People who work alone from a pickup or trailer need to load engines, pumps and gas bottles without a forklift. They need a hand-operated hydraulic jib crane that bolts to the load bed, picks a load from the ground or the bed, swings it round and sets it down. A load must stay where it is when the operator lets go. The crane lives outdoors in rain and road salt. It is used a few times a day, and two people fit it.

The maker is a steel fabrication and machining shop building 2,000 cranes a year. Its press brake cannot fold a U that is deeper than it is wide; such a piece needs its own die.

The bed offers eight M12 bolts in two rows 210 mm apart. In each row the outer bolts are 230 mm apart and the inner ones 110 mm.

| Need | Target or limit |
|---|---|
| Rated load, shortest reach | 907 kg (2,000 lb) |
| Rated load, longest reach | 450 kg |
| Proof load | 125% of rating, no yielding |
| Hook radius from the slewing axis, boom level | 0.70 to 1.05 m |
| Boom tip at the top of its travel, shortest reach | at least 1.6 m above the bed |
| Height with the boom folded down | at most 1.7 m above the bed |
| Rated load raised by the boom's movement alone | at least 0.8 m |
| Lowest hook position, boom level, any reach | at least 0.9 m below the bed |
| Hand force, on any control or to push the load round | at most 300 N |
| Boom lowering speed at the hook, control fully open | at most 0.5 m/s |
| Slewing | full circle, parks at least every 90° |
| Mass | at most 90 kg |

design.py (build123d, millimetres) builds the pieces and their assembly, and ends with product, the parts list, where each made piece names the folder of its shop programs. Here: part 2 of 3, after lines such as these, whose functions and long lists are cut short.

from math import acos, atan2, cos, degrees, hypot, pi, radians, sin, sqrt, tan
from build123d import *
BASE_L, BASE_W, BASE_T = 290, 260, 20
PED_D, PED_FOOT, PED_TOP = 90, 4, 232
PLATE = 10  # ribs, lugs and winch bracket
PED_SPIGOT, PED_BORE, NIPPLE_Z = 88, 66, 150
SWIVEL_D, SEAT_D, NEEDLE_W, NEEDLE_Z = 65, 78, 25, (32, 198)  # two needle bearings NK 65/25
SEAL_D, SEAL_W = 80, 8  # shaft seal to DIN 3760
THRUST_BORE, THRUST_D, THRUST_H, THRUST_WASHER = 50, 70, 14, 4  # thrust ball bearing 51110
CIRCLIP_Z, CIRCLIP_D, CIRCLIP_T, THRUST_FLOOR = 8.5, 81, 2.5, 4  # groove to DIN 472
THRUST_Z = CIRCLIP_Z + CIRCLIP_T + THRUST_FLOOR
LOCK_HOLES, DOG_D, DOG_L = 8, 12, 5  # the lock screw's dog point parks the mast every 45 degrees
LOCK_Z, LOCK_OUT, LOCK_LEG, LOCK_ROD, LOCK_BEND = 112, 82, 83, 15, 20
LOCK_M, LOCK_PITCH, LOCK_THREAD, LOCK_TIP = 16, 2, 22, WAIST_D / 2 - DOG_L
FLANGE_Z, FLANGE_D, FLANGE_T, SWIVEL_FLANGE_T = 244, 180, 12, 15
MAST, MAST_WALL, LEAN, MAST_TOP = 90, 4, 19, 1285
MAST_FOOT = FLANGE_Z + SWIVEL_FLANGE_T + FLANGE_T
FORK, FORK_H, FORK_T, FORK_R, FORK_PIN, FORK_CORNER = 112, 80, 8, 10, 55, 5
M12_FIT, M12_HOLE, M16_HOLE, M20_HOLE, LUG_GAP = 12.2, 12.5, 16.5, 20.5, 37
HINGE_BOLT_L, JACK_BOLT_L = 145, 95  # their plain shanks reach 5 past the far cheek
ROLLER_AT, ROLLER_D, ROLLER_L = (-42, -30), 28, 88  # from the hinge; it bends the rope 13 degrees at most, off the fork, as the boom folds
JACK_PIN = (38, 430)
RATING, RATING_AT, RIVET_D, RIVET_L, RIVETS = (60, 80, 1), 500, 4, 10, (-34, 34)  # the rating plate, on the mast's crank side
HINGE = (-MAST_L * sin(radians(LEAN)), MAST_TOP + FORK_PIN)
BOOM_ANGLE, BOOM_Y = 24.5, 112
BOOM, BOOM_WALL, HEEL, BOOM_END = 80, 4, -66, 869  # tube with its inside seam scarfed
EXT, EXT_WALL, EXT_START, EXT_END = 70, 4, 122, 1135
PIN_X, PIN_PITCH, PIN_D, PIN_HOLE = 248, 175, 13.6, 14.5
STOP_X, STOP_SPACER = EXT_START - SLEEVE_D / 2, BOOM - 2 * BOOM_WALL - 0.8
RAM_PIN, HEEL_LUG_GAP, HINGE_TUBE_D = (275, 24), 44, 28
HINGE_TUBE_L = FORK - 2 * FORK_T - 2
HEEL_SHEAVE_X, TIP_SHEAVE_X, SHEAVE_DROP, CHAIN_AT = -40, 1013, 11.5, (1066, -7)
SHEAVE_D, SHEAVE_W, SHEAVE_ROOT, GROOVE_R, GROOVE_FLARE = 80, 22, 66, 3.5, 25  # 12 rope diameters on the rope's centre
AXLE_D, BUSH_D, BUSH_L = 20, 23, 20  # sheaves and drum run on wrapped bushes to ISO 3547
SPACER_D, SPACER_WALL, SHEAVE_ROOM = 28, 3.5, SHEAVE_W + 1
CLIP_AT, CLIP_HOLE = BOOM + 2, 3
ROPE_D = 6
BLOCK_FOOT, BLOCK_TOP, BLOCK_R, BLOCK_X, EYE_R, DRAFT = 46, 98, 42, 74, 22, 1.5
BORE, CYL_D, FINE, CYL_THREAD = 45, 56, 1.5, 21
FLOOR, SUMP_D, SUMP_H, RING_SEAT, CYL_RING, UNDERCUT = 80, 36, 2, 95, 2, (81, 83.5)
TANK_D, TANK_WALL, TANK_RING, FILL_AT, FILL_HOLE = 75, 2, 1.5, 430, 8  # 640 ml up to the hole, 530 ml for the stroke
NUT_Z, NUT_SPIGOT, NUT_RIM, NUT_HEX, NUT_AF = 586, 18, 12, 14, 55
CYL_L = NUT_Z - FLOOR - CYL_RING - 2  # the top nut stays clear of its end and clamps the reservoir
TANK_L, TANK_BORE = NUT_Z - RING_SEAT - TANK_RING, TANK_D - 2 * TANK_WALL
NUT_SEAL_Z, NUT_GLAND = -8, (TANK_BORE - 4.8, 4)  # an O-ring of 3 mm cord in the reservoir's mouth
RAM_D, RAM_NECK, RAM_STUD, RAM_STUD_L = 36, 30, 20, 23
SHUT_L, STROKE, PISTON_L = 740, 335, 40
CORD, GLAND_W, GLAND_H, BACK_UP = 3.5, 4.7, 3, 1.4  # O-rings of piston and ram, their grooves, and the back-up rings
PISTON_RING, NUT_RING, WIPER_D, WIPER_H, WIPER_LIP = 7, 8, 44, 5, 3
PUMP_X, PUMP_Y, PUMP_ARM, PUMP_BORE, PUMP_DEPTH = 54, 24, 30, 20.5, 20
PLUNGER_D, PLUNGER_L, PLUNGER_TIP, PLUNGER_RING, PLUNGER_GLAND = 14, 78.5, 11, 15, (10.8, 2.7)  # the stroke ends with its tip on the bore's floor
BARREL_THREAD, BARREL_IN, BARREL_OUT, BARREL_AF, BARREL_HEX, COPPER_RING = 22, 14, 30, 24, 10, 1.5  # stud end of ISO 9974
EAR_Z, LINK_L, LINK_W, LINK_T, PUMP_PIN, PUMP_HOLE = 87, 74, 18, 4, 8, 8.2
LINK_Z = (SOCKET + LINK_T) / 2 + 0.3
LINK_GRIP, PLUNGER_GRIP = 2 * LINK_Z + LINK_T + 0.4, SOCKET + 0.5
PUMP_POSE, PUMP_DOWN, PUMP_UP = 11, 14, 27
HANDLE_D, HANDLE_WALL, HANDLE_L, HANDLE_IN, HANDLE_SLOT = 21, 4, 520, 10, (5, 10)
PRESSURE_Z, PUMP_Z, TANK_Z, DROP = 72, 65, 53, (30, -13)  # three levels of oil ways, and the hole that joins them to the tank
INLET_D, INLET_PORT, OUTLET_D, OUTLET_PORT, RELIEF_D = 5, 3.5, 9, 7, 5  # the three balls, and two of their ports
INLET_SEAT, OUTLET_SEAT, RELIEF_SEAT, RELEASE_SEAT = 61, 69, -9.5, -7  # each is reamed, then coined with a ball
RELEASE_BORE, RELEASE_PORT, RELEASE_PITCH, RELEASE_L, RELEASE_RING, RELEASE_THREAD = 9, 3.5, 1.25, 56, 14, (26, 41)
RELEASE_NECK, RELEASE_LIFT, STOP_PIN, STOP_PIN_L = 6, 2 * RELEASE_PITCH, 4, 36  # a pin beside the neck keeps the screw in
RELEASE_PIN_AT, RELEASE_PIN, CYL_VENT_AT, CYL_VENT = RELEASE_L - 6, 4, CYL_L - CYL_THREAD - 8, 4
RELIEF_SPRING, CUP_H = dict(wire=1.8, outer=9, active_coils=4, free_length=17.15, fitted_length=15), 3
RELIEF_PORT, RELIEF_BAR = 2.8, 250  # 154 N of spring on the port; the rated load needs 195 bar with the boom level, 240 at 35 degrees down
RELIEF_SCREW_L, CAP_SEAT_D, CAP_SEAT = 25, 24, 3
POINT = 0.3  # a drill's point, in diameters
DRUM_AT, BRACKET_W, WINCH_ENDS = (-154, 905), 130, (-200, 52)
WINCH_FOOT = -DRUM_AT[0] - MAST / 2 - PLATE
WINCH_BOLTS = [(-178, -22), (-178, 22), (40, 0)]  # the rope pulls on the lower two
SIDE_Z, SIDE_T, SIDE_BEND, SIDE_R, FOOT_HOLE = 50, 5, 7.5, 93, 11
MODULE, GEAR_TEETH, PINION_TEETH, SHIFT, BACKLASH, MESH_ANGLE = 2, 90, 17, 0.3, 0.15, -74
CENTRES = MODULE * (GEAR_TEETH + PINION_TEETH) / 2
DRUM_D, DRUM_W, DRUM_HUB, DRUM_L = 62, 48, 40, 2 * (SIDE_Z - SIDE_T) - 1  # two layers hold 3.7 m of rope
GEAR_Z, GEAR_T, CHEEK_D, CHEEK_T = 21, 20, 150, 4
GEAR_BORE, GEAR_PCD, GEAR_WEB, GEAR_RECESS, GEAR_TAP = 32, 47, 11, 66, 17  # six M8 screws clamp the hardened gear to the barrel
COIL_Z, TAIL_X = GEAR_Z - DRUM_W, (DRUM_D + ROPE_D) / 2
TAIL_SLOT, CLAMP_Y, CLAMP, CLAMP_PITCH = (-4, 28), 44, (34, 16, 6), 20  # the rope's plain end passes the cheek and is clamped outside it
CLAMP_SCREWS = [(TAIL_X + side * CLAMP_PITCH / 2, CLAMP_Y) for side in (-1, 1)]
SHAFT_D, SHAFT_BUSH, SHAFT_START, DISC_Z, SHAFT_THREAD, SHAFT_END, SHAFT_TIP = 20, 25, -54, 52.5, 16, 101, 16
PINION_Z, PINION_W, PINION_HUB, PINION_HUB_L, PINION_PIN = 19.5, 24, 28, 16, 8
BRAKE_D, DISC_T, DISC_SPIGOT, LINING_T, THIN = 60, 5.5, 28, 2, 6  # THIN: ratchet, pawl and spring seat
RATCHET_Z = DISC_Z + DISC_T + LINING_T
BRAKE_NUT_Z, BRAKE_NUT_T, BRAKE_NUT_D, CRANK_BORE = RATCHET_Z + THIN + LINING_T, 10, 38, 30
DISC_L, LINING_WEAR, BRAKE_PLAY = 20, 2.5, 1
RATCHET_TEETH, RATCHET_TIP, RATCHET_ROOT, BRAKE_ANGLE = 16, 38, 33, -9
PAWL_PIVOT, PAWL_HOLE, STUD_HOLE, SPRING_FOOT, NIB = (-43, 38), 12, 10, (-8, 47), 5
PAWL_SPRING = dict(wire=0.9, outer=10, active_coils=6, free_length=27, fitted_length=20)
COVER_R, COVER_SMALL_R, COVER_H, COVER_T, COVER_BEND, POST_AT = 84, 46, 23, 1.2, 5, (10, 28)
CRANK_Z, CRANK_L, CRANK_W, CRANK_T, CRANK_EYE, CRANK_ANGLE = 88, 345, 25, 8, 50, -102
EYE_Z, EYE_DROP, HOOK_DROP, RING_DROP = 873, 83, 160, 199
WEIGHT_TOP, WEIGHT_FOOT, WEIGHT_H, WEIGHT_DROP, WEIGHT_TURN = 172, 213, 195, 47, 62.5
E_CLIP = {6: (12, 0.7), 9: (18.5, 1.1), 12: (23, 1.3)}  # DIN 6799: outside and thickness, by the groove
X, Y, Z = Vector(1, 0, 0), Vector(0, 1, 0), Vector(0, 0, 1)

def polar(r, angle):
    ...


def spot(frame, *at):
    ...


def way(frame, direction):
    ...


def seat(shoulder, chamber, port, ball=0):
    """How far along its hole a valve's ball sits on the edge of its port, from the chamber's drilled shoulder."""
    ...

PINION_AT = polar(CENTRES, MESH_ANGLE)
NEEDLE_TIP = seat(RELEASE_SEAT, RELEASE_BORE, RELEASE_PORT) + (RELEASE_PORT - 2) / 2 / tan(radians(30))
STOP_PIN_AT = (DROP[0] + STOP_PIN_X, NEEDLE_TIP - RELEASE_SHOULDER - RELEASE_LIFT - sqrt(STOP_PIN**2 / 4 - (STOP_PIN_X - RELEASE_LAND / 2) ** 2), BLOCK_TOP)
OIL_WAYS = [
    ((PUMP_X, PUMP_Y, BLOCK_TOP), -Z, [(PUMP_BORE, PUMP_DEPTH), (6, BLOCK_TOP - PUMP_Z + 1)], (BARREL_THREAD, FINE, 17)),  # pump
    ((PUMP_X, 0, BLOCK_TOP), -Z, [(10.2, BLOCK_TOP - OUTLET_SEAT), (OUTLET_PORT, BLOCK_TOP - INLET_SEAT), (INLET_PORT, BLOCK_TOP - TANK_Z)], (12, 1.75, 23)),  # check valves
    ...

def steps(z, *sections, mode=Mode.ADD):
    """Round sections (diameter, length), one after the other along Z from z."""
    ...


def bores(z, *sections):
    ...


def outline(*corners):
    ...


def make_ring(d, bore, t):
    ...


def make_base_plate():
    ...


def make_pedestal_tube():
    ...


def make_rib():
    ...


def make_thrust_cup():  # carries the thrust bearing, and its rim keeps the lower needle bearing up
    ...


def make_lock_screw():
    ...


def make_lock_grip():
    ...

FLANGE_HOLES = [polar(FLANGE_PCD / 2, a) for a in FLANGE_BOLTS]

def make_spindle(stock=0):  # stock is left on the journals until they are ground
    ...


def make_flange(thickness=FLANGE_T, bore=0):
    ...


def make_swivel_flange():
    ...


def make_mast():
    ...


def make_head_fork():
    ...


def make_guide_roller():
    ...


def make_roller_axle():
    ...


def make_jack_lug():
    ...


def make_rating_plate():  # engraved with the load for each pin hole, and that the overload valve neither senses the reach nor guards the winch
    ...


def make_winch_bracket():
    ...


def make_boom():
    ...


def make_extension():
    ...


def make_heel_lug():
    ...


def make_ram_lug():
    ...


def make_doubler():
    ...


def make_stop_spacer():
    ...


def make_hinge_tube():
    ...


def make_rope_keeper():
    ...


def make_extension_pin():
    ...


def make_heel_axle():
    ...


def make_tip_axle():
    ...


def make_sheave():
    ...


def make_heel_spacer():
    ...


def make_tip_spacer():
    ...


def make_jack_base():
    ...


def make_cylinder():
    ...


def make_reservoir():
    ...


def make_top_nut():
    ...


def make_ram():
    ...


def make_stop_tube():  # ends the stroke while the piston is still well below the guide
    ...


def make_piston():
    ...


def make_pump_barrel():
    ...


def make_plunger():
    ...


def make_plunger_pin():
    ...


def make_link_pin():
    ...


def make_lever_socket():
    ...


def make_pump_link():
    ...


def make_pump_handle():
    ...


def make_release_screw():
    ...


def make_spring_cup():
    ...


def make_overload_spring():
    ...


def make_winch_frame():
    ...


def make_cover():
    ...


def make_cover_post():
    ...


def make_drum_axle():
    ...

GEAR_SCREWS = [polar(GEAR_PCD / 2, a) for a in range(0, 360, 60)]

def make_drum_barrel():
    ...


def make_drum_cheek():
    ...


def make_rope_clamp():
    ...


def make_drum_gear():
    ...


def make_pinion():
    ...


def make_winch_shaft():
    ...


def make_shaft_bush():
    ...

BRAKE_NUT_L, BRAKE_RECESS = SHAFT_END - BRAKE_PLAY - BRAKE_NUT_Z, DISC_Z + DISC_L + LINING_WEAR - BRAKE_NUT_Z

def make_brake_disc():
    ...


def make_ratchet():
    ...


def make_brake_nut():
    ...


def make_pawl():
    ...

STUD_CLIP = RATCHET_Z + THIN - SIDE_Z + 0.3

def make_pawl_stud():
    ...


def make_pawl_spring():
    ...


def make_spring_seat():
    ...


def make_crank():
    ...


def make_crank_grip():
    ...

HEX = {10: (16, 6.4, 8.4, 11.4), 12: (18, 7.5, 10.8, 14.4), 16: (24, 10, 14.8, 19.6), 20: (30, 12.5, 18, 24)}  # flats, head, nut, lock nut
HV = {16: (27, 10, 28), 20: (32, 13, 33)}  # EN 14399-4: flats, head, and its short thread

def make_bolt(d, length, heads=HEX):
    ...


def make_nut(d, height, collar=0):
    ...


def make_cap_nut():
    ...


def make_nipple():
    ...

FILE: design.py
def make_circlip():
    with BuildPart() as p:
        add(make_ring(CIRCLIP_D, SEAT_D - 10, CIRCLIP_T))
        Box(SEAT_D, 16, 3 * CIRCLIP_T, align=(Align.MIN, Align.CENTER, Align.CENTER), mode=Mode.SUBTRACT)
    return p.part


def make_wiper():
    r, lip = RAM_D / 2, WIPER_H + WIPER_LIP
    with BuildPart() as p:
        with BuildSketch(Plane.XZ):
            outline((r + 1, 0), (WIPER_D / 2, 0), (WIPER_D / 2, WIPER_H), (r + 2.5, WIPER_H), (r + 0.6, lip), (r - 0.2, lip), (r + 1, WIPER_H))
        revolve()
    return p.part


def make_socket_screw(key, z, *sections):
    with BuildPart() as p:
        steps(z, *sections)
        with BuildSketch(p.faces().sort_by(Axis.Z)[-1]):
            RegularPolygon(key / 2, 6, major_radius=False)
        extrude(amount=-0.8 * key, mode=Mode.SUBTRACT)
    return p.part


def make_set_screw(d, length):
    return make_socket_screw(d / 2, -length, (d, length))


def make_round(z, *sections):
    with BuildPart() as p:
        steps(z, *sections)
    return p.part


def make_o_ring(bore, cord):
    return Torus((bore + cord) / 2, cord / 2)


def make_e_clip(groove):
    d, t = E_CLIP[groove]
    with BuildPart() as p:
        add(make_ring(d, groove, t))
        Box(d, 0.8 * groove, 2 * t, align=(Align.MIN, Align.CENTER, Align.CENTER), mode=Mode.SUBTRACT)
    return p.part


def make_r_clip():
    r = PIN_D / 2 + 1.05  # the wave presses on the pin
    with BuildPart() as p:
        with BuildLine():
            leg = Line((0, r + 8), (0, -r - 16))
            eye = JernArc(leg @ 1, leg % 1, 6, 215)
            wave = CenterArc((0, 0), r, -35, 65)
            Spline(eye @ 1, wave @ 0, tangents=(eye % 1, wave % 0))
            JernArc(wave @ 1, wave % 1, 6, -60)
        with BuildSketch(Plane(leg @ 0, z_dir=leg % 0)):
            Circle(1.25)
        sweep()
    return p.part


def make_rope_coil():
    """A full layer and three turns of the second, and the tail that passes the cheek."""
    under = COIL_Z - CHEEK_T - ROPE_D / 2
    with BuildPart() as p:
        with BuildLine():
            path = FilletPolyline((TAIL_X - 0.2, 0, COIL_Z + ROPE_D / 2 + 0.2), (TAIL_X, TAIL_SLOT[1] - ROPE_D, under), (TAIL_X, CLAMP_Y + 2 * ROPE_D, under), radius=12)
        with BuildSketch(Plane(path @ 0, z_dir=path % 0)):
            Circle(ROPE_D / 2)
        sweep()
        steps(COIL_Z, (DRUM_D + 2 * ROPE_D, DRUM_W - 3 * ROPE_D), (DRUM_D + 4 * ROPE_D, 3 * ROPE_D))
        bores(COIL_Z, (DRUM_D, DRUM_W))
    return p.part


def make_rope_eye():
    with BuildPart() as p:
        with BuildLine():
            loop = CenterArc((0, 18 - EYE_DROP), 13, 165, 210)
            leg = Line(loop @ 0 - (loop % 0) * 34, loop @ 0)
            Line(loop @ 1, loop @ 1 + (loop % 1) * 34)
        with BuildSketch(Plane(leg @ 0, z_dir=leg % 0)):
            Circle(3.5)
        sweep()
        with Locations(Plane.XZ):
            steps(0, (17, 33))  # ferrule
    return p.part


def make_hook():
    with BuildPart() as p:
        with BuildLine(Plane.XZ):
            bowl = CenterArc((0, -HOOK_DROP), 24, 150, 240)
            Spline((0, -EYE_DROP - 17), bowl @ 0, tangents=((0, -1), bowl % 0))
        with BuildSketch(Plane.XY.offset(-EYE_DROP - 17)):
            Circle(8)
        sweep()
        for at in ((0, -EYE_DROP - 17), Vector(0, -HOOK_DROP) + polar(24, 30)):
            with Locations(Plane.XZ * Pos(at)):
                Sphere(8.3)
        with Locations(Plane.XZ * Pos(0, -EYE_DROP)):
            Torus(14.5, 5)
        with Locations(Plane.XZ * Pos(11, -EYE_DROP - 41) * Rot(Z=23)):
            Box(2, 44, 9)  # safety latch
    return p.part


def make_weight():
    with BuildPart() as p:
        with BuildSketch(Plane.XY.offset(-WEIGHT_DROP)):
            Rectangle(WEIGHT_TOP, WEIGHT_TOP)
        with BuildSketch(Plane.XY.offset(-WEIGHT_DROP - WEIGHT_H)):
            Rectangle(WEIGHT_FOOT, WEIGHT_FOOT)
        loft()
        fillet(p.edges(), 4)
        steps(-WEIGHT_DROP, (105, 16))
        with Locations(Plane.XZ):
            Torus(30, 7)
    return p.part


# Where the groups stand

SIDE = Plane.XZ.location  # x to the right, y up, z toward the crank
ON_MAST = SIDE * Pos(0, MAST_FOOT) * Rot(Z=LEAN)
ON_BOOM = SIDE * Pos(HINGE) * Rot(Z=BOOM_ANGLE)
IN_BOOM = ON_BOOM * Pos(0, BOOM_Y)
HEEL_SHEAVE, TIP_SHEAVE = (IN_BOOM * Pos(x, -SHEAVE_DROP) for x in (HEEL_SHEAVE_X, TIP_SHEAVE_X))
AT_JACK_PIN, AT_RAM_PIN = SIDE * Pos(JACK_PIN), ON_BOOM * Pos(RAM_PIN)
JACK_LINE = AT_RAM_PIN.position - AT_JACK_PIN.position
RAM_OUT = JACK_LINE.length - SHUT_L
JACK = Pos(AT_JACK_PIN.position) * Rot(Y=degrees(atan2(JACK_LINE.X, JACK_LINE.Z)))
PISTON = JACK * Pos(0, 0, FLOOR + RAM_OUT)
LINK_LEAN = degrees(acos(PUMP_ARM * (cos(radians(PUMP_POSE)) - 1) / LINK_L))
PLUNGER = JACK * Pos(PUMP_X, PUMP_Y, EAR_Z + LINK_L * sin(radians(LINK_LEAN)) - PUMP_ARM * sin(radians(PUMP_POSE)) - PLUNGER_L)
LEVER = PLUNGER * Pos(0, 0, PLUNGER_L) * Rot(X=PUMP_POSE)
LINK = JACK * Pos(PUMP_X, PUMP_Y + PUMP_ARM, EAR_Z) * Plane.YZ.location * Rot(Z=LINK_LEAN)
RELEASE = JACK * Pos(DROP[0], NEEDLE_TIP, PRESSURE_Z) * SIDE
RELIEF = JACK * Pos(PUMP_X, seat(RELIEF_SEAT, 10.2, RELIEF_PORT, RELIEF_D), PUMP_Z) * SIDE
CUP = RELIEF * Pos(0, 0, RELIEF_D / 2 * hypot(1, 2 * POINT) - POINT * RELIEF_D)
RELIEF_TOP = CUP_H + RELIEF_SPRING["fitted_length"]
INLET_BALL, OUTLET_BALL = (JACK * Pos(PUMP_X, 0, -seat(-z, *valve)) for z, valve in ((INLET_SEAT, (OUTLET_PORT, INLET_PORT, INLET_D)), (OUTLET_SEAT, (10.2, OUTLET_PORT, OUTLET_D))))
WINCH = ON_MAST * Pos(DRUM_AT)
DRUM = WINCH * Rot(Z=MESH_ANGLE)
SHAFT = DRUM * Pos(CENTRES, 0)
BRAKE = WINCH * Pos(PINION_AT) * Rot(Z=BRAKE_ANGLE)
CRANK = WINCH * Pos(PINION_AT) * Rot(Z=CRANK_ANGLE)

SPRING = BRAKE * Pos(*SPRING_FOOT, RATCHET_Z + THIN / 2) * Rot(X=-90)
LOCK = SIDE * Pos(0, LOCK_Z, LOCK_TIP)
ROPE_R, COIL_R = (SHEAVE_ROOT + ROPE_D) / 2, DRUM_D / 2 + 1.5 * ROPE_D
ROPE_DROP = TIP_SHEAVE.position + X * ROPE_R
HOOK = Pos(ROPE_DROP.X, 0, EYE_Z)
FLIP = Rot(X=180)
ROLLER = SIDE * Pos(HINGE) * Pos(ROLLER_AT)
LUG_Z = (LUG_GAP + PLATE) / 2
CAP = JACK * Pos(PUMP_X, CAP_SEAT - BLOCK_R, PUMP_Z) * SIDE

if __name__ == "__main__":
    rib, shaft_bush, sheave = make_rib(), make_shaft_bush(), make_sheave()
    plain_bush, nipple = make_ring(BUSH_D, AXLE_D + 0.06, BUSH_L), make_nipple()
    jack_lug, heel_lug, ram_lug, link = make_jack_lug(), make_heel_lug(), make_ram_lug(), make_pump_link()

    jack_bolt, flange_bolt, winch_bolt, plug = make_bolt(20, JACK_BOLT_L, HV), make_bolt(12, 45), make_bolt(10, 20), make_set_screw(6, 6)
    nut = {d: make_nut(d, *HEX[d][2:]) for d in HEX}
    washer = {10: make_ring(20, 10.5, 2), 12: make_ring(24, 13, 2.5), 16: make_ring(30, 17, 3), 20: make_ring(37, 21, 3)}
    jack_pins, lugs = (AT_JACK_PIN, AT_RAM_PIN), LUG_GAP / 2 + PLATE
    stop_end, flanges = IN_BOOM * Pos(STOP_X, 0, -BOOM / 2) * FLIP, (MAST_FOOT - FLANGE_Z) / 2
    flange_bolts = [Pos(x, y, FLANGE_Z + flanges) * Rot(X=180 * (x < -MAST / 2)) for x, y in FLANGE_HOLES]  # the two under the leaning mast go in from below
    winch_feet = [WINCH * Pos(WINCH_FOOT - SIDE_T, y, z) * Rot(Y=-90) for y, z in WINCH_BOLTS]
    pump_pins = [(LINK, LINK_GRIP), (LINK * Pos(LINK_L, 0), LINK_GRIP), (LEVER * Plane.YZ.location, PLUNGER_GRIP)]

    def clipped(place, grip, groove):
        return place * Pos(0, 0, -grip / 2 - E_CLIP[groove][1] - 0.02) * make_e_clip(groove)

    assembly = Compound(children=[
        make_base_plate(),  # Base plate-1
        make_pedestal_tube(),  # Pedestal tube-1
        *[Rot(Z=a) * SIDE * Pos(PED_D / 2, BASE_T) * rib for a in (45, 135, 225, 315)],  # Rib
        *[Pos(0, 0, z) * make_ring(SEAT_D, SWIVEL_D + 0.04, NEEDLE_W) for z in NEEDLE_Z],  # Needle bearing
        Pos(0, 0, NEEDLE_Z[1] + NEEDLE_W) * make_ring(SEAL_D, SWIVEL_D - 0.4, SEAL_W),  # Swivel seal-1
        Pos(0, 0, CIRCLIP_Z) * make_circlip(),  # Circlip-1
        Pos(0, 0, THRUST_Z) * make_thrust_cup(),  # Thrust cup-1
        Pos(0, 0, THRUST_Z) * make_ring(THRUST_D, THRUST_BORE + 2, THRUST_WASHER),  # Thrust housing washer-1
        Pos(0, 0, THRUST_Z + THRUST_WASHER) * make_ring(THRUST_D, THRUST_BORE, THRUST_H - THRUST_WASHER),  # Thrust bearing-1
        *[place * nipple for place in (Pos(0, PED_D / 2, NIPPLE_Z) * Rot(X=-90), ON_BOOM * Pos(HINGE_TUBE_D / 2, 0) * Rot(Y=90))],  # Grease nipple
        LOCK * make_lock_screw(),  # Lock screw-1
        Pos(0, -LOCK_OUT, LOCK_Z - LOCK_LEG) * make_lock_grip(),  # Lock grip-1
        make_spindle(),  # Spindle-1
        Pos(0, 0, FLANGE_Z) * make_swivel_flange(),  # Swivel flange-1
        Pos(0, 0, MAST_FOOT - FLANGE_T) * make_flange(),  # Flange-1
        *[place * Pos(0, 0, flanges) * flange_bolt for place in flange_bolts],  # Flange bolt
        *[place * FLIP * Pos(0, 0, flanges) * nut[12] for place in flange_bolts],  # Flange nut
        ON_MAST * make_mast(),  # Mast-1
        Pos(HINGE[0], 0, MAST_TOP) * make_head_fork(),  # Head fork-1
        ROLLER * Pos(0, 0, -ROLLER_L / 2) * make_guide_roller(),  # Guide roller-1
        ROLLER * make_roller_axle(),  # Roller axle-1
        clipped(ROLLER, FORK + 0.5, 9),  # Roller clip-1
        *[AT_JACK_PIN * Pos(0, 0, s * LUG_Z) * jack_lug for s in (1, -1)],  # Jack lug
        WINCH * Pos(WINCH_FOOT, 0) * Plane.YZ.location * make_winch_bracket(),  # Winch bracket-1
        ON_MAST * Pos(0, RATING_AT, MAST / 2) * make_rating_plate(),  # Rating plate-1
        *[ON_MAST * Pos(0, RATING_AT + y, MAST / 2 + RATING[2]) * make_round(-RIVET_L, (RIVET_D, RIVET_L), (8, 1)) for y in RIVETS],  # Plate rivet
        IN_BOOM * make_boom(),  # Boom-1
        *[ON_BOOM * Pos(0, 0, s * (HEEL_LUG_GAP + PLATE) / 2) * heel_lug for s in (1, -1)],  # Heel lug
        ON_BOOM * Pos(0, 0, -HINGE_TUBE_L / 2) * make_hinge_tube(),  # Hinge tube-1
        IN_BOOM * Pos(0, -BOOM / 2) * Rot(X=90) * make_doubler(),  # Doubler-1
        *[AT_RAM_PIN * Pos(0, 0, s * LUG_Z) * ram_lug for s in (1, -1)],  # Ram lug
        HEEL_SHEAVE * make_rope_keeper(),  # Rope keeper-1
        ON_BOOM * Pos(0, 0, FORK / 2) * make_bolt(16, HINGE_BOLT_L, HV),  # Hinge bolt-1
        *[ON_BOOM * FLIP * Pos(0, 0, FORK / 2 + z) * washer[16] for z in (0, 3)],  # Washer M16
        ON_BOOM * FLIP * Pos(0, 0, FORK / 2 + 6) * nut[16],  # Lock nut M16-1
        *[place * Pos(0, 0, lugs) * jack_bolt for place in jack_pins],  # Jack bolt
        *[place * FLIP * Pos(0, 0, lugs + z) * washer[20] for z in (0, 3) for place in jack_pins],  # Washer M20
        *[place * FLIP * Pos(0, 0, lugs + 6) * nut[20] for place in jack_pins],  # Lock nut M20
        IN_BOOM * Pos(STOP_X, 0, -STOP_SPACER / 2) * make_stop_spacer(),  # Stop spacer-1
        IN_BOOM * Pos(STOP_X, 0, BOOM / 2) * make_bolt(12, 100),  # Stop bolt-1
        stop_end * washer[12],  # Washer M12-1
        stop_end * Pos(0, 0, 2.5) * nut[12],  # Lock nut M12-1
        IN_BOOM * make_extension(),  # Extension-1
        IN_BOOM * Pos(PIN_X, 0, BOOM / 2) * make_extension_pin(),  # Extension pin-1
        IN_BOOM * Pos(PIN_X, 0, BOOM / 2 - CLIP_AT) * make_r_clip(),  # Pin clip-1
        *[place * sheave for place in (HEEL_SHEAVE, TIP_SHEAVE)],  # Sheave
        *[place * Pos(0, 0, -BUSH_L / 2) * plain_bush for place in (HEEL_SHEAVE, TIP_SHEAVE)],  # Sheave bush
        *[HEEL_SHEAVE * Rot(X=a) * Pos(0, 0, SHEAVE_ROOM / 2) * make_heel_spacer() for a in (0, 180)],  # Heel spacer
        HEEL_SHEAVE * Pos(0, 0, -0.5) * make_heel_axle(),  # Heel axle-1
        *[clipped(place, grip, 12) for place, grip in ((HEEL_SHEAVE, BOOM + 2), (TIP_SHEAVE, EXT + 2), (WINCH, 2 * SIDE_Z + 1))],  # Axle clip
        *[TIP_SHEAVE * Rot(X=a) * Pos(0, 0, SHEAVE_ROOM / 2) * make_tip_spacer() for a in (0, 180)],  # Tip spacer
        TIP_SHEAVE * Pos(0, 0, -0.5) * make_tip_axle(),  # Tip axle-1
        JACK * make_jack_base(),  # Jack base-1
        JACK * Pos(0, 0, FLOOR) * make_ring(54, BORE + 0.3, CYL_RING),  # Cylinder seal-1
        JACK * Pos(0, 0, FLOOR + CYL_RING) * make_cylinder(),  # Cylinder-1
        JACK * Pos(0, 0, RING_SEAT) * make_ring(TANK_D, TANK_BORE - 1, TANK_RING),  # Tank seal-1
        JACK * Pos(0, 0, RING_SEAT + TANK_RING) * make_reservoir(),  # Reservoir-1
        JACK * Pos(0, TANK_D / 2, RING_SEAT + TANK_RING + FILL_AT) * Rot(X=-90) * make_round(-5.6, (FILL_HOLE + 2, 3), (FILL_HOLE + 0.6, 2.6), (14, 3)),  # Fill plug-1
        JACK * Pos(0, 0, NUT_Z) * make_top_nut(),  # Top nut-1
        JACK * Pos(0, 0, NUT_Z + NUT_SEAL_Z) * make_o_ring(66, 3),  # Nut seal-1
        JACK * Pos(0, 0, NUT_Z + NUT_RING) * make_o_ring(RAM_D - 1, CORD),  # Ram seal-1
        JACK * Pos(0, 0, NUT_Z + NUT_RIM + NUT_HEX - WIPER_H) * make_wiper(),  # Wiper-1
        PISTON * make_piston(),  # Piston-1
        PISTON * Pos(0, 0, PISTON_RING) * make_o_ring(39, CORD),  # Piston seal-1
        PISTON * Pos(0, 0, PISTON_RING + GLAND_W / 2) * make_ring(BORE, BORE - 2 * GLAND_H, BACK_UP),  # Piston back-up-1
        PISTON * Pos(0, 0, PISTON_L) * make_stop_tube(),  # Stop tube-1
        PISTON * Pos(0, 0, PISTON_L) * make_ram(),  # Ram-1
        INLET_BALL * Sphere(INLET_D / 2),  # Inlet ball-1
        OUTLET_BALL * Sphere(OUTLET_D / 2),  # Outlet ball-1
        *[place * make_ring(18, 12.3, COPPER_RING) for place in (JACK * Pos(PUMP_X, 0, BLOCK_TOP), CAP)],  # Plug seal
        JACK * Pos(PUMP_X, 0, BLOCK_TOP + COPPER_RING) * make_socket_screw(10, -20, (12, 20), (18, 12)),  # Valve plug-1
        RELIEF * Sphere(RELIEF_D / 2),  # Overload ball-1
        CUP * make_spring_cup(),  # Spring cup-1
        CUP * Pos(0, 0, CUP_H) * make_overload_spring(),  # Overload spring-1
        CUP * Pos(0, 0, RELIEF_TOP + RELIEF_SCREW_L) * make_set_screw(12, RELIEF_SCREW_L),  # Overload screw-1
        CAP * Pos(0, 0, COPPER_RING) * make_cap_nut(),  # Overload cap-1
        JACK * Pos(BLOCK_X - 0.5, 0, PRESSURE_Z) * Rot(Y=90) * make_set_screw(8, 8),  # Pressure plug-1
        *[JACK * Plane(Vector(at) + along * 1.2, z_dir=-along).location * plug for at, along, _, tap in OIL_WAYS[5:8]],  # Oil way plug
        RELEASE * make_release_screw(),  # Release screw-1
        RELEASE * Pos(0, 0, RELEASE_RING) * make_o_ring(6.5, 1.5),  # Release seal-1
        RELEASE * Pos(0, 0, RELEASE_PIN_AT) * Rot(Y=90) * make_round(-9, (RELEASE_PIN, 18)),  # Release pin-1
        JACK * Pos(STOP_PIN_AT) * make_round(-STOP_PIN_L, (STOP_PIN, STOP_PIN_L)),  # Stop pin-1
        JACK * Pos(PUMP_X, PUMP_Y, BLOCK_TOP) * make_ring(27, BARREL_THREAD + 0.3, COPPER_RING),  # Barrel seal-1
        JACK * Pos(PUMP_X, PUMP_Y, BLOCK_TOP + COPPER_RING) * make_pump_barrel(),  # Pump barrel-1
        PLUNGER * make_plunger(),  # Plunger-1
        PLUNGER * Pos(0, 0, PLUNGER_RING) * make_o_ring(10.5, 2),  # Plunger seal-1
        PLUNGER * Pos(0, 0, PLUNGER_RING + PLUNGER_GLAND[1] / 2) * make_ring(PLUNGER_D, PLUNGER_GLAND[0], BACK_UP),  # Plunger back-up-1
        LEVER * make_lever_socket(),  # Lever socket-1
        LEVER * Pos(0, -HANDLE_IN, 0) * SIDE * make_pump_handle(),  # Pump handle-1
        LEVER * Pos(0, -HANDLE_IN - HANDLE_L, 0) * SIDE * make_round(-10, (HANDLE_D - 2 * HANDLE_WALL + 0.04, 10), (HANDLE_D, 3)),  # Handle plug-1
        *[LINK * Pos(0, 0, s * LINK_Z) * link for s in (1, -1)],  # Pump link
        *[place * make_link_pin() for place, _ in pump_pins[:2]],  # Link pin
        pump_pins[2][0] * make_plunger_pin(),  # Plunger pin-1
        *[clipped(place, grip, 6) for place, grip in pump_pins],  # Pump clip
        WINCH * make_winch_frame(),  # Winch frame-1
        *[place * washer[10] for place in winch_feet],  # Washer M10
        *[place * Pos(0, 0, 2) * winch_bolt for place in winch_feet],  # Winch bolt
        *[SHAFT * Rot(X=a) * Pos(0, 0, SIDE_Z) * shaft_bush for a in (0, 180)],  # Shaft bush
        WINCH * make_drum_axle(),  # Drum axle-1
        *[DRUM * Pos(0, 0, z) * plain_bush for z in (DRUM_L / 2 - BUSH_L, -DRUM_L / 2)],  # Drum bush
        DRUM * make_drum_barrel(),  # Drum barrel-1
        DRUM * Pos(0, 0, COIL_Z - CHEEK_T) * make_drum_cheek(),  # Drum cheek-1
        DRUM * Pos(0, 0, GEAR_Z) * make_drum_gear(),  # Drum gear-1
        *[DRUM * Pos(*at, GEAR_Z + GEAR_WEB) * make_socket_screw(6, -25, (8, 25), (13, 8)) for at in GEAR_SCREWS],  # Gear screw
        DRUM * make_rope_coil(),  # Rope-1
        DRUM * Pos(0, 0, COIL_Z - CHEEK_T - ROPE_D - CLAMP[2]) * make_rope_clamp(),  # Rope clamp-1
        *[DRUM * Pos(*at, COIL_Z) * make_socket_screw(5, -16, (6, 16), (10, 6)) for at in CLAMP_SCREWS],  # Clamp screw
        SHAFT * make_winch_shaft(),  # Winch shaft-1
        SHAFT * Pos(0, 0, PINION_Z) * make_pinion(),  # Pinion-1

        SHAFT * Pos(0, 0, PINION_Z - PINION_HUB_L / 2) * Rot(X=90) * make_round(-PINION_HUB / 2, (PINION_PIN, PINION_HUB)),  # Pinion pin-1
        SHAFT * Pos(0, 0, DISC_Z) * make_brake_disc(),  # Brake disc-1
        *[SHAFT * Pos(0, 0, z) * make_ring(BRAKE_D, DISC_SPIGOT, LINING_T) for z in (RATCHET_Z - LINING_T, RATCHET_Z + THIN)],  # Friction washer
        BRAKE * Pos(0, 0, RATCHET_Z) * make_ratchet(),  # Ratchet-1
        CRANK * Pos(0, 0, BRAKE_NUT_Z) * make_brake_nut(),  # Brake nut-1
        BRAKE * Pos(*PAWL_PIVOT, SIDE_Z) * make_pawl_stud(),  # Pawl stud-1
        BRAKE * Pos(0, 0, RATCHET_Z) * make_pawl(),  # Pawl-1
        BRAKE * Pos(*PAWL_PIVOT, SIDE_Z + STUD_CLIP + 0.02) * make_e_clip(9),  # Pawl clip-1

        SPRING * make_pawl_spring(),  # Pawl spring-1
        BRAKE * Pos(SPRING_FOOT[0], SPRING_FOOT[1] + PAWL_SPRING["fitted_length"], SIDE_Z) * Plane.YZ.location * make_spring_seat(),  # Spring seat-1
        WINCH * Pos(*POST_AT, SIDE_Z) * make_cover_post(),  # Cover post-1
        WINCH * Pos(0, 0, SIDE_Z) * make_cover(),  # Cover-1
        WINCH * Pos(0, 0, SIDE_Z + COVER_H) * make_bolt(10, 16),  # Cover bolt-1
        WINCH * Pos(*POST_AT, SIDE_Z + COVER_H) * make_socket_screw(3, -8, (5, 8), (9.5, 1.1), (6.5, 1.65)),  # Cover screw-1
        CRANK * Pos(0, 0, CRANK_Z) * make_crank(),  # Crank-1
        SHAFT * Pos(0, 0, SHAFT_END) * make_ring(30, 10.5, 2.5),  # Crank washer-1
        SHAFT * Pos(0, 0, SHAFT_END + 2.5) * nut[10],  # Lock nut M10-1
        CRANK * Pos(CRANK_L, 0, CRANK_Z) * FLIP * make_nut(10, 5),  # Jam nut-1
        CRANK * Pos(CRANK_L, 0, CRANK_Z + CRANK_T + 0.25) * make_crank_grip(),  # Crank grip-1
        CRANK * Pos(CRANK_L, 0, CRANK_Z + CRANK_T) * make_socket_screw(6, -16, (10, 16), (12, 100), (18, 9)),  # Grip screw-1
        HOOK * Plane.YZ.location * make_rope_eye(),  # Rope eye-1
        HOOK * make_hook(),  # Hook-1
        HOOK * Pos(0, 0, -RING_DROP) * Rot(Z=WEIGHT_TURN) * make_weight(),  # Weight-1
    ])

    ORANGE, BLACK, ZINC = "#f26a14 paint", "#2b2b2d paint", "zinc steel"
    S235, S355, C45, CRMO = "mild steel S235", "structural steel S355", "steel C45", "alloy steel 42CrMo4"

    def made(material, finish, *names, **more):
        return {n: {"folder": n.lower().replace(" ", "_"), "material": material, "finish": finish, **more} for n in names}

    def bought(name, material="steel", finish=ZINC, **more):
        return {"bought": name, "material": material, "finish": finish, **more}

    def thread(male, d, pitch, z0, z1):
        return {"male": male, "d": d, "pitch": pitch, "from": [0, 0, z0], "to": [0, 0, z1]}

    def pivot_bolt(d, pitch, length):
        return bought(f"short-thread hexagon bolt EN 14399-4 M{d}x{length} 10.9", threads=[thread(True, d, pitch, HV[d][2] - length, -length)])

    def tapped(d, pitch, start, end):
        return {"male": False, "d": d, "pitch": pitch, "from": start, "to": end}

    def copies(name, *numbers):
        return [f"{name}-{n}" for n in numbers]

    def one(*names):
        return [f"{name}-1" for name in names]

    def put(names, direction=None, travel=None, **more):
        names = [names] if isinstance(names, str) else names
        return {"put": [n if n[0] == "@" or n[-2] == "-" else f"{n}-1" for n in names], **({"from": direction, "travel": travel} if travel else {}), **more}

    def joint(name, kind, on, moves, frame, axis=Z, **more):
        return {"name": name, "type": kind, "on": on, "moves": moves, "at": frame.position, "axis": way(frame, axis), **more}

    def over(body, sheave, angle):
        """The rope on a sheave, running clockwise."""
        place = SIDE * Pos(sheave.position.X, sheave.position.Z) * Rot(Z=angle)
        return [body, spot(place, ROPE_R, 0), way(place, -Y)]

    def oil(valve, lift, start, end):
        return {"of": "oil", "bar": RELIEF_BAR, "in": spot(JACK, *start), "out": spot(JACK, *end), "open": {valve: lift}, "shut": {valve: 0}, "bore": 0.8}  # the ring gap round a ball or the needle

    NEAR, FAR = -Y, Y
    JACK_UP, JACK_OUT, BOOM_OUT, BOOM_DOWN, BEHIND = way(JACK, Z), way(JACK, X), way(ON_BOOM, X), way(ON_BOOM, -Y), way(ON_MAST, -X)
    DRUM_RATIO, ROPE_RATIO = PINION_TEETH / GEAR_TEETH, radians(COIL_R)
    turns = lambda lift: round(lift / DRUM_RATIO / ROPE_RATIO / 360) * 360  # the crank's angle for a lift of the hook
    INLET_LIFT = (OUTLET_BALL.position - INLET_BALL.position).length - (INLET_D + OUTLET_D) / 2
    OUTLET_LIFT = (spot(JACK, PUMP_X, 0, BLOCK_TOP + COPPER_RING - 20) - OUTLET_BALL.position).length - OUTLET_D / 2

    product = {
        "name": "Pickup crane with long-ram jack and brake winch",
        "yearly": 2000,
        "pieces": {
            **made(S355, BLACK, "Base plate", "Rib", "Swivel flange", "Lever socket", "Pump link", "Pump handle"),
            **made(S355, BLACK, "Pedestal tube", threads=[
                tapped(LOCK_M, LOCK_PITCH, [0, -PED_D / 2, LOCK_Z], [0, -PED_BORE / 2, LOCK_Z]), tapped(6, 1, [0, PED_D / 2, NIPPLE_Z], [0, PED_BORE / 2, NIPPLE_Z])]),
            **made(CRMO, BLACK, "Spindle"),  # quenched and tempered bar; its two journals are hardened and ground
            **made("phosphor bronze", "bronze", "Shaft bush"),  # greased
            **made(S355, ZINC, "Lock screw", threads=[thread(True, LOCK_M, LOCK_PITCH, DOG_L, LOCK_THREAD)]),
            **made("TPE", "#b5202c plastic", "Lock grip"),
            **made(S355, "steel", "Stop tube"),
            **made(S355, ORANGE, "Flange", "Mast", "Jack lug", "Winch bracket", "Boom", "Heel lug", "Rope keeper", "Doubler", "Ram lug", "Extension", "Winch frame"),
            **made(S355, ORANGE, "Hinge tube", threads=[tapped(6, 1, [HINGE_TUBE_D / 2, 0, HINGE_TUBE_L / 2], [M16_HOLE / 2, 0, HINGE_TUBE_L / 2])]),
            **made(S355, ORANGE, "Crank", threads=[tapped(10, 1.5, [CRANK_L, 0, 0], [CRANK_L, 0, CRANK_T])]),
            **made(S235, ORANGE, "Head fork", "Pawl stud", "Spring seat", "Cover post"),
            **made(C45, ZINC, "Extension pin", "Sheave", "Thrust cup", "Drum axle"),
            **made(CRMO, ZINC, "Tip axle"),
            **made(CRMO, ORANGE, "Heel axle", "Roller axle"),  # bar bought quenched and tempered, like the winch shaft's
            **made(CRMO, "blackened steel", "Link pin", "Plunger pin"),
            **made("ductile iron", ZINC, "Guide roller"),
            **made(C45, "steel", "Spring cup"),
            **made(S235, ZINC, "Heel spacer", "Tip spacer", "Stop spacer", "Drum cheek", "Rope clamp"),
            **made("ductile iron", BLACK, "Jack base", threads=[thread(False, CYL_D, FINE, UNDERCUT[1], RING_SEAT)] + [
                tapped(*tap[:2], at, Vector(at) + along * tap[2]) for at, along, _, tap in OIL_WAYS if tap]),
            **made(S355, "steel", "Cylinder", threads=[thread(True, CYL_D, FINE, 0, CYL_THREAD), thread(True, CYL_D, FINE, CYL_L - CYL_THREAD, CYL_L)]),
            **made(S235, BLACK, "Reservoir"),
            **made("ductile iron", BLACK, "Top nut", threads=[thread(False, CYL_D, FINE, -NUT_SPIGOT, -3)]),
            **made("hardened shaft steel", "chrome", "Ram", threads=[thread(True, RAM_STUD, FINE, -RAM_STUD_L, -3)]),
            **made("ductile iron", "cast iron", "Piston", threads=[thread(False, RAM_STUD, FINE, PISTON_L - RAM_STUD_L - 3, PISTON_L)]),
            **made(C45, "blackened steel", "Pump barrel", threads=[thread(True, BARREL_THREAD, FINE, -BARREL_IN, -3)]),
            **made(C45, "chrome", "Plunger"),
            **made(C45, ZINC, "Release screw", threads=[thread(True, 12, RELEASE_PITCH, *RELEASE_THREAD)]),
            **made("spring steel", "steel", "Overload spring"),
            **made("stainless steel 304", "stainless steel", "Pawl spring"),
            **made("steel DC01", ORANGE, "Cover"),
            **made("stainless steel 304", "stainless steel", "Rating plate"),
            **made(S355, ZINC, "Drum barrel", threads=[tapped(8, 1.25, [*at, GEAR_Z], [*at, GEAR_Z - GEAR_TAP]) for at in GEAR_SCREWS]),
            **made(CRMO, ZINC, "Winch shaft", threads=[thread(True, SHAFT_THREAD, 2, DISC_Z + 3.5, SHAFT_END), thread(True, 10, 1.5, SHAFT_END + 2.5, SHAFT_END + SHAFT_TIP)]),
            **made("case-hardening steel 16MnCr5", "blackened steel", "Pinion"),
            **made(C45, ZINC, "Brake disc", threads=[thread(False, SHAFT_THREAD, 2, 0, DISC_L)]),
            **made(S355, ORANGE, "Brake nut", threads=[thread(False, SHAFT_THREAD, 2, BRAKE_RECESS, BRAKE_NUT_L)]),
            **made(C45, "blackened steel", "Ratchet", "Pawl", "Drum gear"),
            **made("PP", "black plastic", "Crank grip"),
            "Needle bearing": bought("needle roller bearing NK 65/25", finish="steel"),  # its needles are a plain bore
            **{name: bought("thrust ball bearing 51110", finish="steel") for name in ("Thrust bearing", "Thrust housing washer")},
            "Swivel seal": bought("rotary shaft seal DIN 3760 A65x80x8 NBR", "rubber NBR", "black rubber"),
            "Circlip": bought("circlip DIN 472 78x2.5", "spring steel", "blackened steel", flexible=True),
            "Grease nipple": bought("grease nipple DIN 71412 A M6x1", threads=[thread(True, 6, 1, 0, -5.5)]),
            **{name: bought("PTFE-lined wrapped bush ISO 3547 20x23x20", "PTFE-lined steel", "steel") for name in ("Sheave bush", "Drum bush")},
            "Friction washer": bought("moulded brake lining ring 60x28x2, dry friction 0.4", "resin-bonded friction lining", "brown plastic"),
            "Flange bolt": {"bought": "ISO4017 M12x45"},
            "Flange nut": {"bought": "ISO7040 M12"},
            "Hinge bolt": pivot_bolt(16, 2, HINGE_BOLT_L),  # the lock nuts of the three pivots are only run up snug
            "Jack bolt": pivot_bolt(20, 2.5, JACK_BOLT_L),
            "Stop bolt": bought("hexagon bolt ISO 4014 M12x100 8.8", threads=[thread(True, 12, 1.75, -70, -100)]),
            "Cover bolt": {"bought": "ISO4017 M10x16"},
            "Cover screw": {"bought": "ISO7380 M5x8"},
            "Plate rivet": bought("blind rivet 4x10, stainless steel", "stainless steel 304", "stainless steel"),
            "Gear screw": {"bought": "ISO4762 M8x25"},
            "Clamp screw": {"bought": "ISO4762 M6x16"},
            "Winch bolt": {"bought": "ISO4017 M10x20"},  # set in thread locker, like the piston
            **{f"Washer M{d}": {"bought": f"ISO7089 M{d}"} for d in HEX},
            **{f"Lock nut M{d}": {"bought": f"ISO7040 M{d}"} for d in HEX},
            "Jam nut": {"bought": "ISO4035 M10"},
            "Crank washer": bought("large washer ISO 7093 M10"),
            "Grip screw": bought("shoulder screw ISO 7379 12x100 M10", finish="blackened steel", threads=[thread(True, 10, 1.5, 0, -16)]),
            "Pin clip": bought("R-clip 2.5 for a 14 mm pin", "spring steel", flexible=True),
            "Axle clip": {"bought": "DIN6799 12"},
            "Cylinder seal": bought("sealing ring DIN 7603 A45x54x2", "copper", "copper"),
            "Barrel seal": bought("sealing ring DIN 7603 A22x27x1.5", "copper", "copper"),
            "Plug seal": bought("sealing ring DIN 7603 A12x18x1.5", "copper", "copper"),
            "Tank seal": bought("flat sealing ring 70x75x1.5 PA6", "PA6", "white plastic"),
            "Wiper": bought("press-in rod wiper 36x44x5/8 NBR", "rubber NBR", "black rubber"),
            "Handle plug": bought("ribbed plug for a 13 mm bore", "LDPE", "black plastic"),  # its ribs are one plain shank
            "Fill plug": bought("barbed rubber plug 8 mm NBR", "rubber NBR", "black rubber"),
            **{name: {"bought": f"ORING {size}", "material": "rubber NBR"} for name, size in
               (("Nut seal", "66x3"), ("Ram seal", "35x3.5"), ("Piston seal", "39x3.5"), ("Plunger seal", "10.5x2"), ("Release seal", "6.5x1.5"))},
            "Piston back-up": bought("back-up ring 39x45x1.4 NBR 90", "rubber NBR", "black rubber"),
            "Plunger back-up": bought("back-up ring 10.8x14x1.4 NBR 90", "rubber NBR", "black rubber"),
            "Inlet ball": {"bought": f"BALL {INLET_D}"},
            "Outlet ball": {"bought": f"BALL {OUTLET_D}"},
            "Overload ball": {"bought": f"BALL {RELIEF_D}"},
            "Valve plug": {"bought": "ISO4762 M12x20"},
            "Overload screw": {"bought": f"ISO4026 M12x{RELIEF_SCREW_L}"},  # set on the test stand; the cap locks and seals it
            "Overload cap": {"bought": "DIN1587 M12"},
            "Pressure plug": bought("taper plug DIN 906 M8x1", threads=[thread(True, 8, 1, 0, -8)]),  # tightens on its taper, which is drawn plain
            "Oil way plug": {"bought": "ISO4026 M6x6"},  # in sealant; these three ways carry no pressure
            "Stop pin": bought("spring pin ISO 8752 4x36", "spring steel"),
            "Release pin": bought("spring pin ISO 8752 4x18", "spring steel"),
            "Pinion pin": bought("spring pin ISO 8752 8x28", "spring steel"),
            "Pump clip": {"bought": "DIN6799 6"},
            **{name: {"bought": "DIN6799 9"} for name in ("Pawl clip", "Roller clip")},
            "Rope": bought("galvanised compacted wire rope 6 mm 6xK19-IWRC, grade 2160, 31 kN, 5.05 m", grams=825),  # its turns are one plain coil, and the free length is the cable
            "Rope eye": bought("thimble and swaged ferrule for 6 mm wire rope"),
            "Hook": bought("forged eye hook with safety latch, 1 t", finish="#cfc39a paint"),
            "Weight": bought("cast iron test weight with a lifting ring", "cast iron", "#38333a paint", prop=True),
        },
        "bodies": {
            "pedestal": one("Base plate"),
            "lock": one("Lock screw", "Lock grip"),
            "mast": one("Spindle", "Thrust bearing", "Swivel flange", "Flange", "Mast", "Head fork", "Winch bracket", "Rating plate", "Roller axle", "Roller clip", "Hinge bolt", "Lock nut M16", "Jack bolt", "Lock nut M20")
            + one("Winch frame", "Drum axle", "Pawl stud", "Pawl clip", "Pawl spring", "Spring seat", "Cover post", "Cover", "Cover bolt", "Cover screw")
            + copies("Flange bolt", *range(1, 7)) + copies("Flange nut", *range(1, 7)) + copies("Jack lug", 1, 2) + copies("Washer M16", 1, 2) + copies("Washer M20", 1, 3)
            + copies("Shaft bush", 1, 2) + copies("Washer M10", 1, 2, 3) + copies("Winch bolt", 1, 2, 3) + copies("Plate rivet", 1, 2) + ["Axle clip-3"],
            "roller": one("Guide roller"),
            "boom": one("Boom", "Hinge tube", "Doubler", "Rope keeper", "Stop spacer", "Stop bolt", "Washer M12", "Lock nut M12", "Heel axle", "Axle clip")
            + copies("Heel lug", 1, 2) + copies("Ram lug", 1, 2) + copies("Heel spacer", 1, 2) + copies("Washer M20", 2, 4) + ["Jack bolt-2", "Lock nut M20-2", "Grease nipple-2"],
            "pin": one("Extension pin"),
            "pin clip": one("Pin clip"),
            "extension": one("Extension", "Tip axle") + copies("Tip spacer", 1, 2) + ["Axle clip-2"],
            "heel sheave": one("Sheave", "Sheave bush"),
            "tip sheave": ["Sheave-2", "Sheave bush-2"],
            "jack": one("Jack base", "Cylinder seal", "Cylinder", "Reservoir", "Fill plug", "Top nut", "Valve plug", "Overload spring", "Overload screw", "Barrel seal", "Pump barrel")
            + one("Tank seal", "Nut seal", "Ram seal", "Wiper", "Overload cap", "Pressure plug", "Stop pin") + copies("Plug seal", 1, 2) + copies("Oil way plug", 1, 2, 3),
            "ram": one("Ram", "Stop tube", "Piston", "Piston seal", "Piston back-up"),
            "inlet ball": one("Inlet ball"),
            "outlet ball": one("Outlet ball"),
            "overload ball": one("Overload ball", "Spring cup"),
            "release": one("Release screw", "Release seal", "Release pin"),
            "plunger": one("Plunger", "Plunger seal", "Plunger back-up"),
            "lever": one("Lever socket", "Plunger pin") + ["Pump clip-3"],
            "handle": one("Pump handle", "Handle plug"),
            "links": copies("Pump link", 1, 2) + copies("Link pin", 1, 2) + copies("Pump clip", 1, 2),
            "shaft": one("Winch shaft", "Pinion", "Pinion pin", "Brake disc", "Crank washer", "Lock nut M10") + copies("Friction washer", 1, 2),  # the friction washers float
            "crank": one("Brake nut", "Crank", "Grip screw", "Jam nut"),
            "ratchet": one("Ratchet"),
            "grip": one("Crank grip"),
            "pawl": one("Pawl"),
            "drum": one("Drum barrel", "Drum cheek", "Drum gear", "Rope", "Rope clamp") + copies("Drum bush", 1, 2) + copies("Clamp screw", 1, 2) + copies("Gear screw", *range(1, 7)),
            "hook": one("Rope eye", "Hook", "Weight"),
        },
        "joins": [
            *[[*one(a, b), "weld"] for a, b in (  # MIG; the drum cheek's bead lies outside, on the hub
                ("Pedestal tube", "Base plate"), ("Spindle", "Swivel flange"), ("Mast", "Flange"), ("Head fork", "Mast"), ("Winch bracket", "Mast"), ("Doubler", "Boom"), ("Rope keeper", "Boom"),
                ("Crank", "Brake nut"), ("Pawl stud", "Winch frame"), ("Spring seat", "Winch frame"), ("Cover post", "Winch frame"), ("Drum cheek", "Drum barrel"))],
            *[[rib, to, "weld"] for rib in copies("Rib", 1, 2, 3, 4) for to in one("Pedestal tube", "Base plate")],
            *[[f"{lug}-{n}", f"{to}-1", "weld"] for n in (1, 2) for lug, to in (("Jack lug", "Mast"), ("Heel lug", "Boom"), ("Heel lug", "Hinge tube"), ("Ram lug", "Doubler"))],
            *[[f"{bush}-{n}", f"{to}-1", "press"] for n in (1, 2) for bush, to in (("Needle bearing", "Pedestal tube"), ("Shaft bush", "Winch frame"), ("Drum bush", "Drum barrel"))],
            *[[f"Sheave bush-{n}", f"Sheave-{n}", "press"] for n in (1, 2)],
            *[[f"Plate rivet-{n}", to, "press"] for n in (1, 2) for to in one("Rating plate", "Mast")],
            *[[*one(a, b), "press"] for a, b in (("Swivel seal", "Pedestal tube"), ("Thrust bearing", "Spindle"), ("Wiper", "Top nut"), ("Stop pin", "Jack base"))],
            *[[*one(a, b), "press"] for a, b in (("Lock grip", "Lock screw"), ("Fill plug", "Reservoir"), ("Handle plug", "Pump handle"), ("Release pin", "Release screw"), ("Pinion pin", "Pinion"), ("Pinion pin", "Winch shaft"))],
            *[[*one(a, b), "linked"] for a, b in (("Rope", "Drum barrel"), ("Hook", "Rope eye"), ("Weight", "Hook"))],
        ],
        "joints": [
            joint("lock", "screw", "pedestal", "lock", LOCK, pitch=LOCK_PITCH, range=[0, 3960], comes_out=True),  # three turns free the swivel; the dog stays in the waist and keeps the mast down
            joint("swivel", "hinge", "pedestal", "mast", Pos(0, 0, PED_TOP), after={"lock": 1080}, holds_by=one("Lock screw", "Spindle")),
            joint("lift", "hinge", "mast", "boom", ON_BOOM),
            joint("jack tilt", "hinge", "mast", "jack", AT_JACK_PIN),
            joint("ram", "slide", "jack", "ram", PISTON, range=[-RAM_OUT, STROKE - RAM_OUT], after={"winch": turns(800)}, holds_by=one("Piston seal", "Cylinder")),  # the oil that this seal and the valves shut in holds it
            joint("pin clip", "slide", "pin", "pin clip", IN_BOOM * Pos(PIN_X, 0, BOOM / 2 - CLIP_AT), -Y, range=[0, 30], comes_out=True, holds_by=one("Pin clip", "Extension pin")),
            joint("pin", "slide", "boom", "pin", IN_BOOM * Pos(PIN_X, 0), range=[0, 95], comes_out=True, after={"pin clip": 30}),
            joint("extend", "slide", "boom", "extension", IN_BOOM * Pos(PIN_X, 0), X, range=[0, BOOM_END - EXT_START + 1], comes_out=True, after={"pin clip": 30, "pin": 95}, holds_by=one("Extension pin", "Extension")),  # pinned at 0, 175 and 350
            joint("heel sheave", "hinge", "boom", "heel sheave", HEEL_SHEAVE),
            joint("tip sheave", "hinge", "extension", "tip sheave", TIP_SHEAVE),
            joint("roller", "hinge", "mast", "roller", ROLLER),
            joint("plunger", "slide", "jack", "plunger", PLUNGER),

            joint("pump", "hinge", "plunger", "lever", LEVER, -X, range=[PUMP_POSE - PUMP_DOWN, PUMP_POSE + PUMP_UP], holds_by="hand"),
            joint("links", "hinge", "jack", "links", LINK),
            joint("handle", "slide", "lever", "handle", LEVER, -Y, range=[0, 70], loose=True),
            joint("inlet valve", "slide", "jack", "inlet ball", INLET_BALL, range=[0, INLET_LIFT], holds_by="load"),
            joint("outlet valve", "slide", "jack", "outlet ball", OUTLET_BALL, range=[0, OUTLET_LIFT], holds_by="load"),
            joint("overload valve", "slide", "jack", "overload ball", RELIEF, range=[0, 0.5], holds_by="load"),
            joint("release", "screw", "jack", "release", RELEASE, pitch=RELEASE_PITCH, range=[0, 360 * RELEASE_LIFT / RELEASE_PITCH]),
            joint("winch", "hinge", "mast", "shaft", SHAFT, -Z, range=[turns(-400), turns(850)], holds_by=one("Pawl", "Ratchet")),  # beside the bed the rope pays out 1.2 m more
            joint("brake", "screw", "shaft", "crank", CRANK * Pos(0, 0, BRAKE_NUT_Z), pitch=2, range=[0, 360 * BRAKE_PLAY / 2], holds_by=["Brake nut-1", "Friction washer-2"]),
            joint("brake slip", "hinge", "shaft", "ratchet", BRAKE * Pos(0, 0, RATCHET_Z), -Z, after={"brake": 180}, holds_by=["Ratchet-1", "Friction washer-2"]),  # lowering
            joint("grip", "hinge", "crank", "grip", CRANK * Pos(CRANK_L, 0, CRANK_Z + CRANK_T)),

            joint("pawl", "hinge", "mast", "pawl", BRAKE * Pos(*PAWL_PIVOT, RATCHET_Z), range=[-1, 10]),
            joint("drum", "hinge", "mast", "drum", DRUM),
            joint("hoist", "cord", "extension", "hook", Pos(ROPE_DROP), -Z, range=[-860, 420]),
        ],
        "stops": [
            {"joint": "lock", "at": 0, "between": one("Lock screw", "Spindle")},
            {"joint": "ram", "at": -RAM_OUT, "between": one("Piston", "Jack base")},
            {"joint": "ram", "at": STROKE - RAM_OUT, "between": one("Stop tube", "Top nut")},
            {"joint": "extend", "at": 0, "between": one("Extension", "Stop spacer")},
            {"joint": "pump", "at": PUMP_POSE - PUMP_DOWN, "between": one("Plunger", "Jack base")},
            {"joint": "pump", "at": PUMP_POSE + PUMP_UP, "between": one("Lever socket", "Plunger")},
            {"joint": "inlet valve", "at": 0, "between": one("Inlet ball", "Jack base")},
            {"joint": "inlet valve", "at": INLET_LIFT, "between": one("Inlet ball", "Outlet ball")},
            {"joint": "outlet valve", "at": 0, "between": one("Outlet ball", "Jack base")},
            {"joint": "outlet valve", "at": OUTLET_LIFT, "between": one("Outlet ball", "Valve plug")},
            {"joint": "overload valve", "at": 0, "between": one("Overload ball", "Jack base")},
            {"joint": "release", "at": 0, "between": one("Release screw", "Jack base")},
            {"joint": "release", "at": 360 * RELEASE_LIFT / RELEASE_PITCH, "between": one("Release screw", "Stop pin")},
            {"joint": "brake", "at": 0, "between": ["Brake nut-1", "Friction washer-2"]},
            {"joint": "brake", "at": 360 * BRAKE_PLAY / 2, "between": one("Brake nut", "Crank washer")},
        ],
        "loops": [
            {"between": ["ram", "boom"], "at": AT_RAM_PIN.position, "axis": NEAR},
            {"between": ["links", "lever"], "at": spot(LINK, LINK_L, 0), "axis": JACK_OUT},
        ],
        "couples": [
            {"follows": "drum", "drive": "winch", "ratio": DRUM_RATIO, "between": one("Drum gear", "Pinion")},
            {"follows": "hoist", "drive": "drum", "ratio": -ROPE_RATIO, "drum": "Rope-1"},
        ],
        "followers": [{"joint": "pawl", "between": one("Pawl", "Ratchet"), "toward": -1}],
        "bends": [one("Pin clip", "Extension pin")],
        "springs": [
            {"copy": "Pawl spring-1", "from": ["pawl", SPRING.position], "to": ["mast", spot(SPRING, 0, 0, PAWL_SPRING["fitted_length"])]},
            {"copy": "Overload spring-1", "from": ["overload ball", spot(CUP, 0, 0, CUP_H)], "to": ["jack", spot(CUP, 0, 0, RELIEF_TOP)]},
        ],
        "cables": [{"d": ROPE_D, "finish": ZINC, "through": [  # with the boom over 32 degrees below level it also runs on the guide roller
            ["mast", WINCH.position - X * COIL_R, Z],
            *[over("boom", HEEL_SHEAVE, a) for a in (180, 90 + BOOM_ANGLE)],
            *[over("extension", TIP_SHEAVE, a) for a in (90 + BOOM_ANGLE, 55, 0)],
            ["hook", HOOK.position, -Z]]}],
        "order": [
            put("Base plate"),
            put("Pedestal tube", Z, 30),
            put(copies("Rib", 1, 2, 3, 4), Z, 250),
            put("Needle bearing-1", -Z, 70), put("Needle bearing-2", Z, 40), put("Swivel seal", Z, 20),
            {"group": "thrust", "steps": [put("Thrust cup"), put(["Thrust bearing", "Thrust housing washer"], Z, 30)]},
            put("@thrust", -Z, 40), put("Circlip", -Z, 20), put("Grease nipple-1", FAR, 20),
            {"group": "swivel", "steps": [put("Spindle"), put("Swivel flange", Z, 30)]},
            put("@swivel", Z, 220),

            {"group": "mast", "steps": [
                put("Flange"), put("Mast", Z, 30), put("Head fork", Z, 30), put(copies("Jack lug", 1, 2), X, 60), put("Winch bracket", BEHIND, 30)]},
            put("@mast", Z, 30),
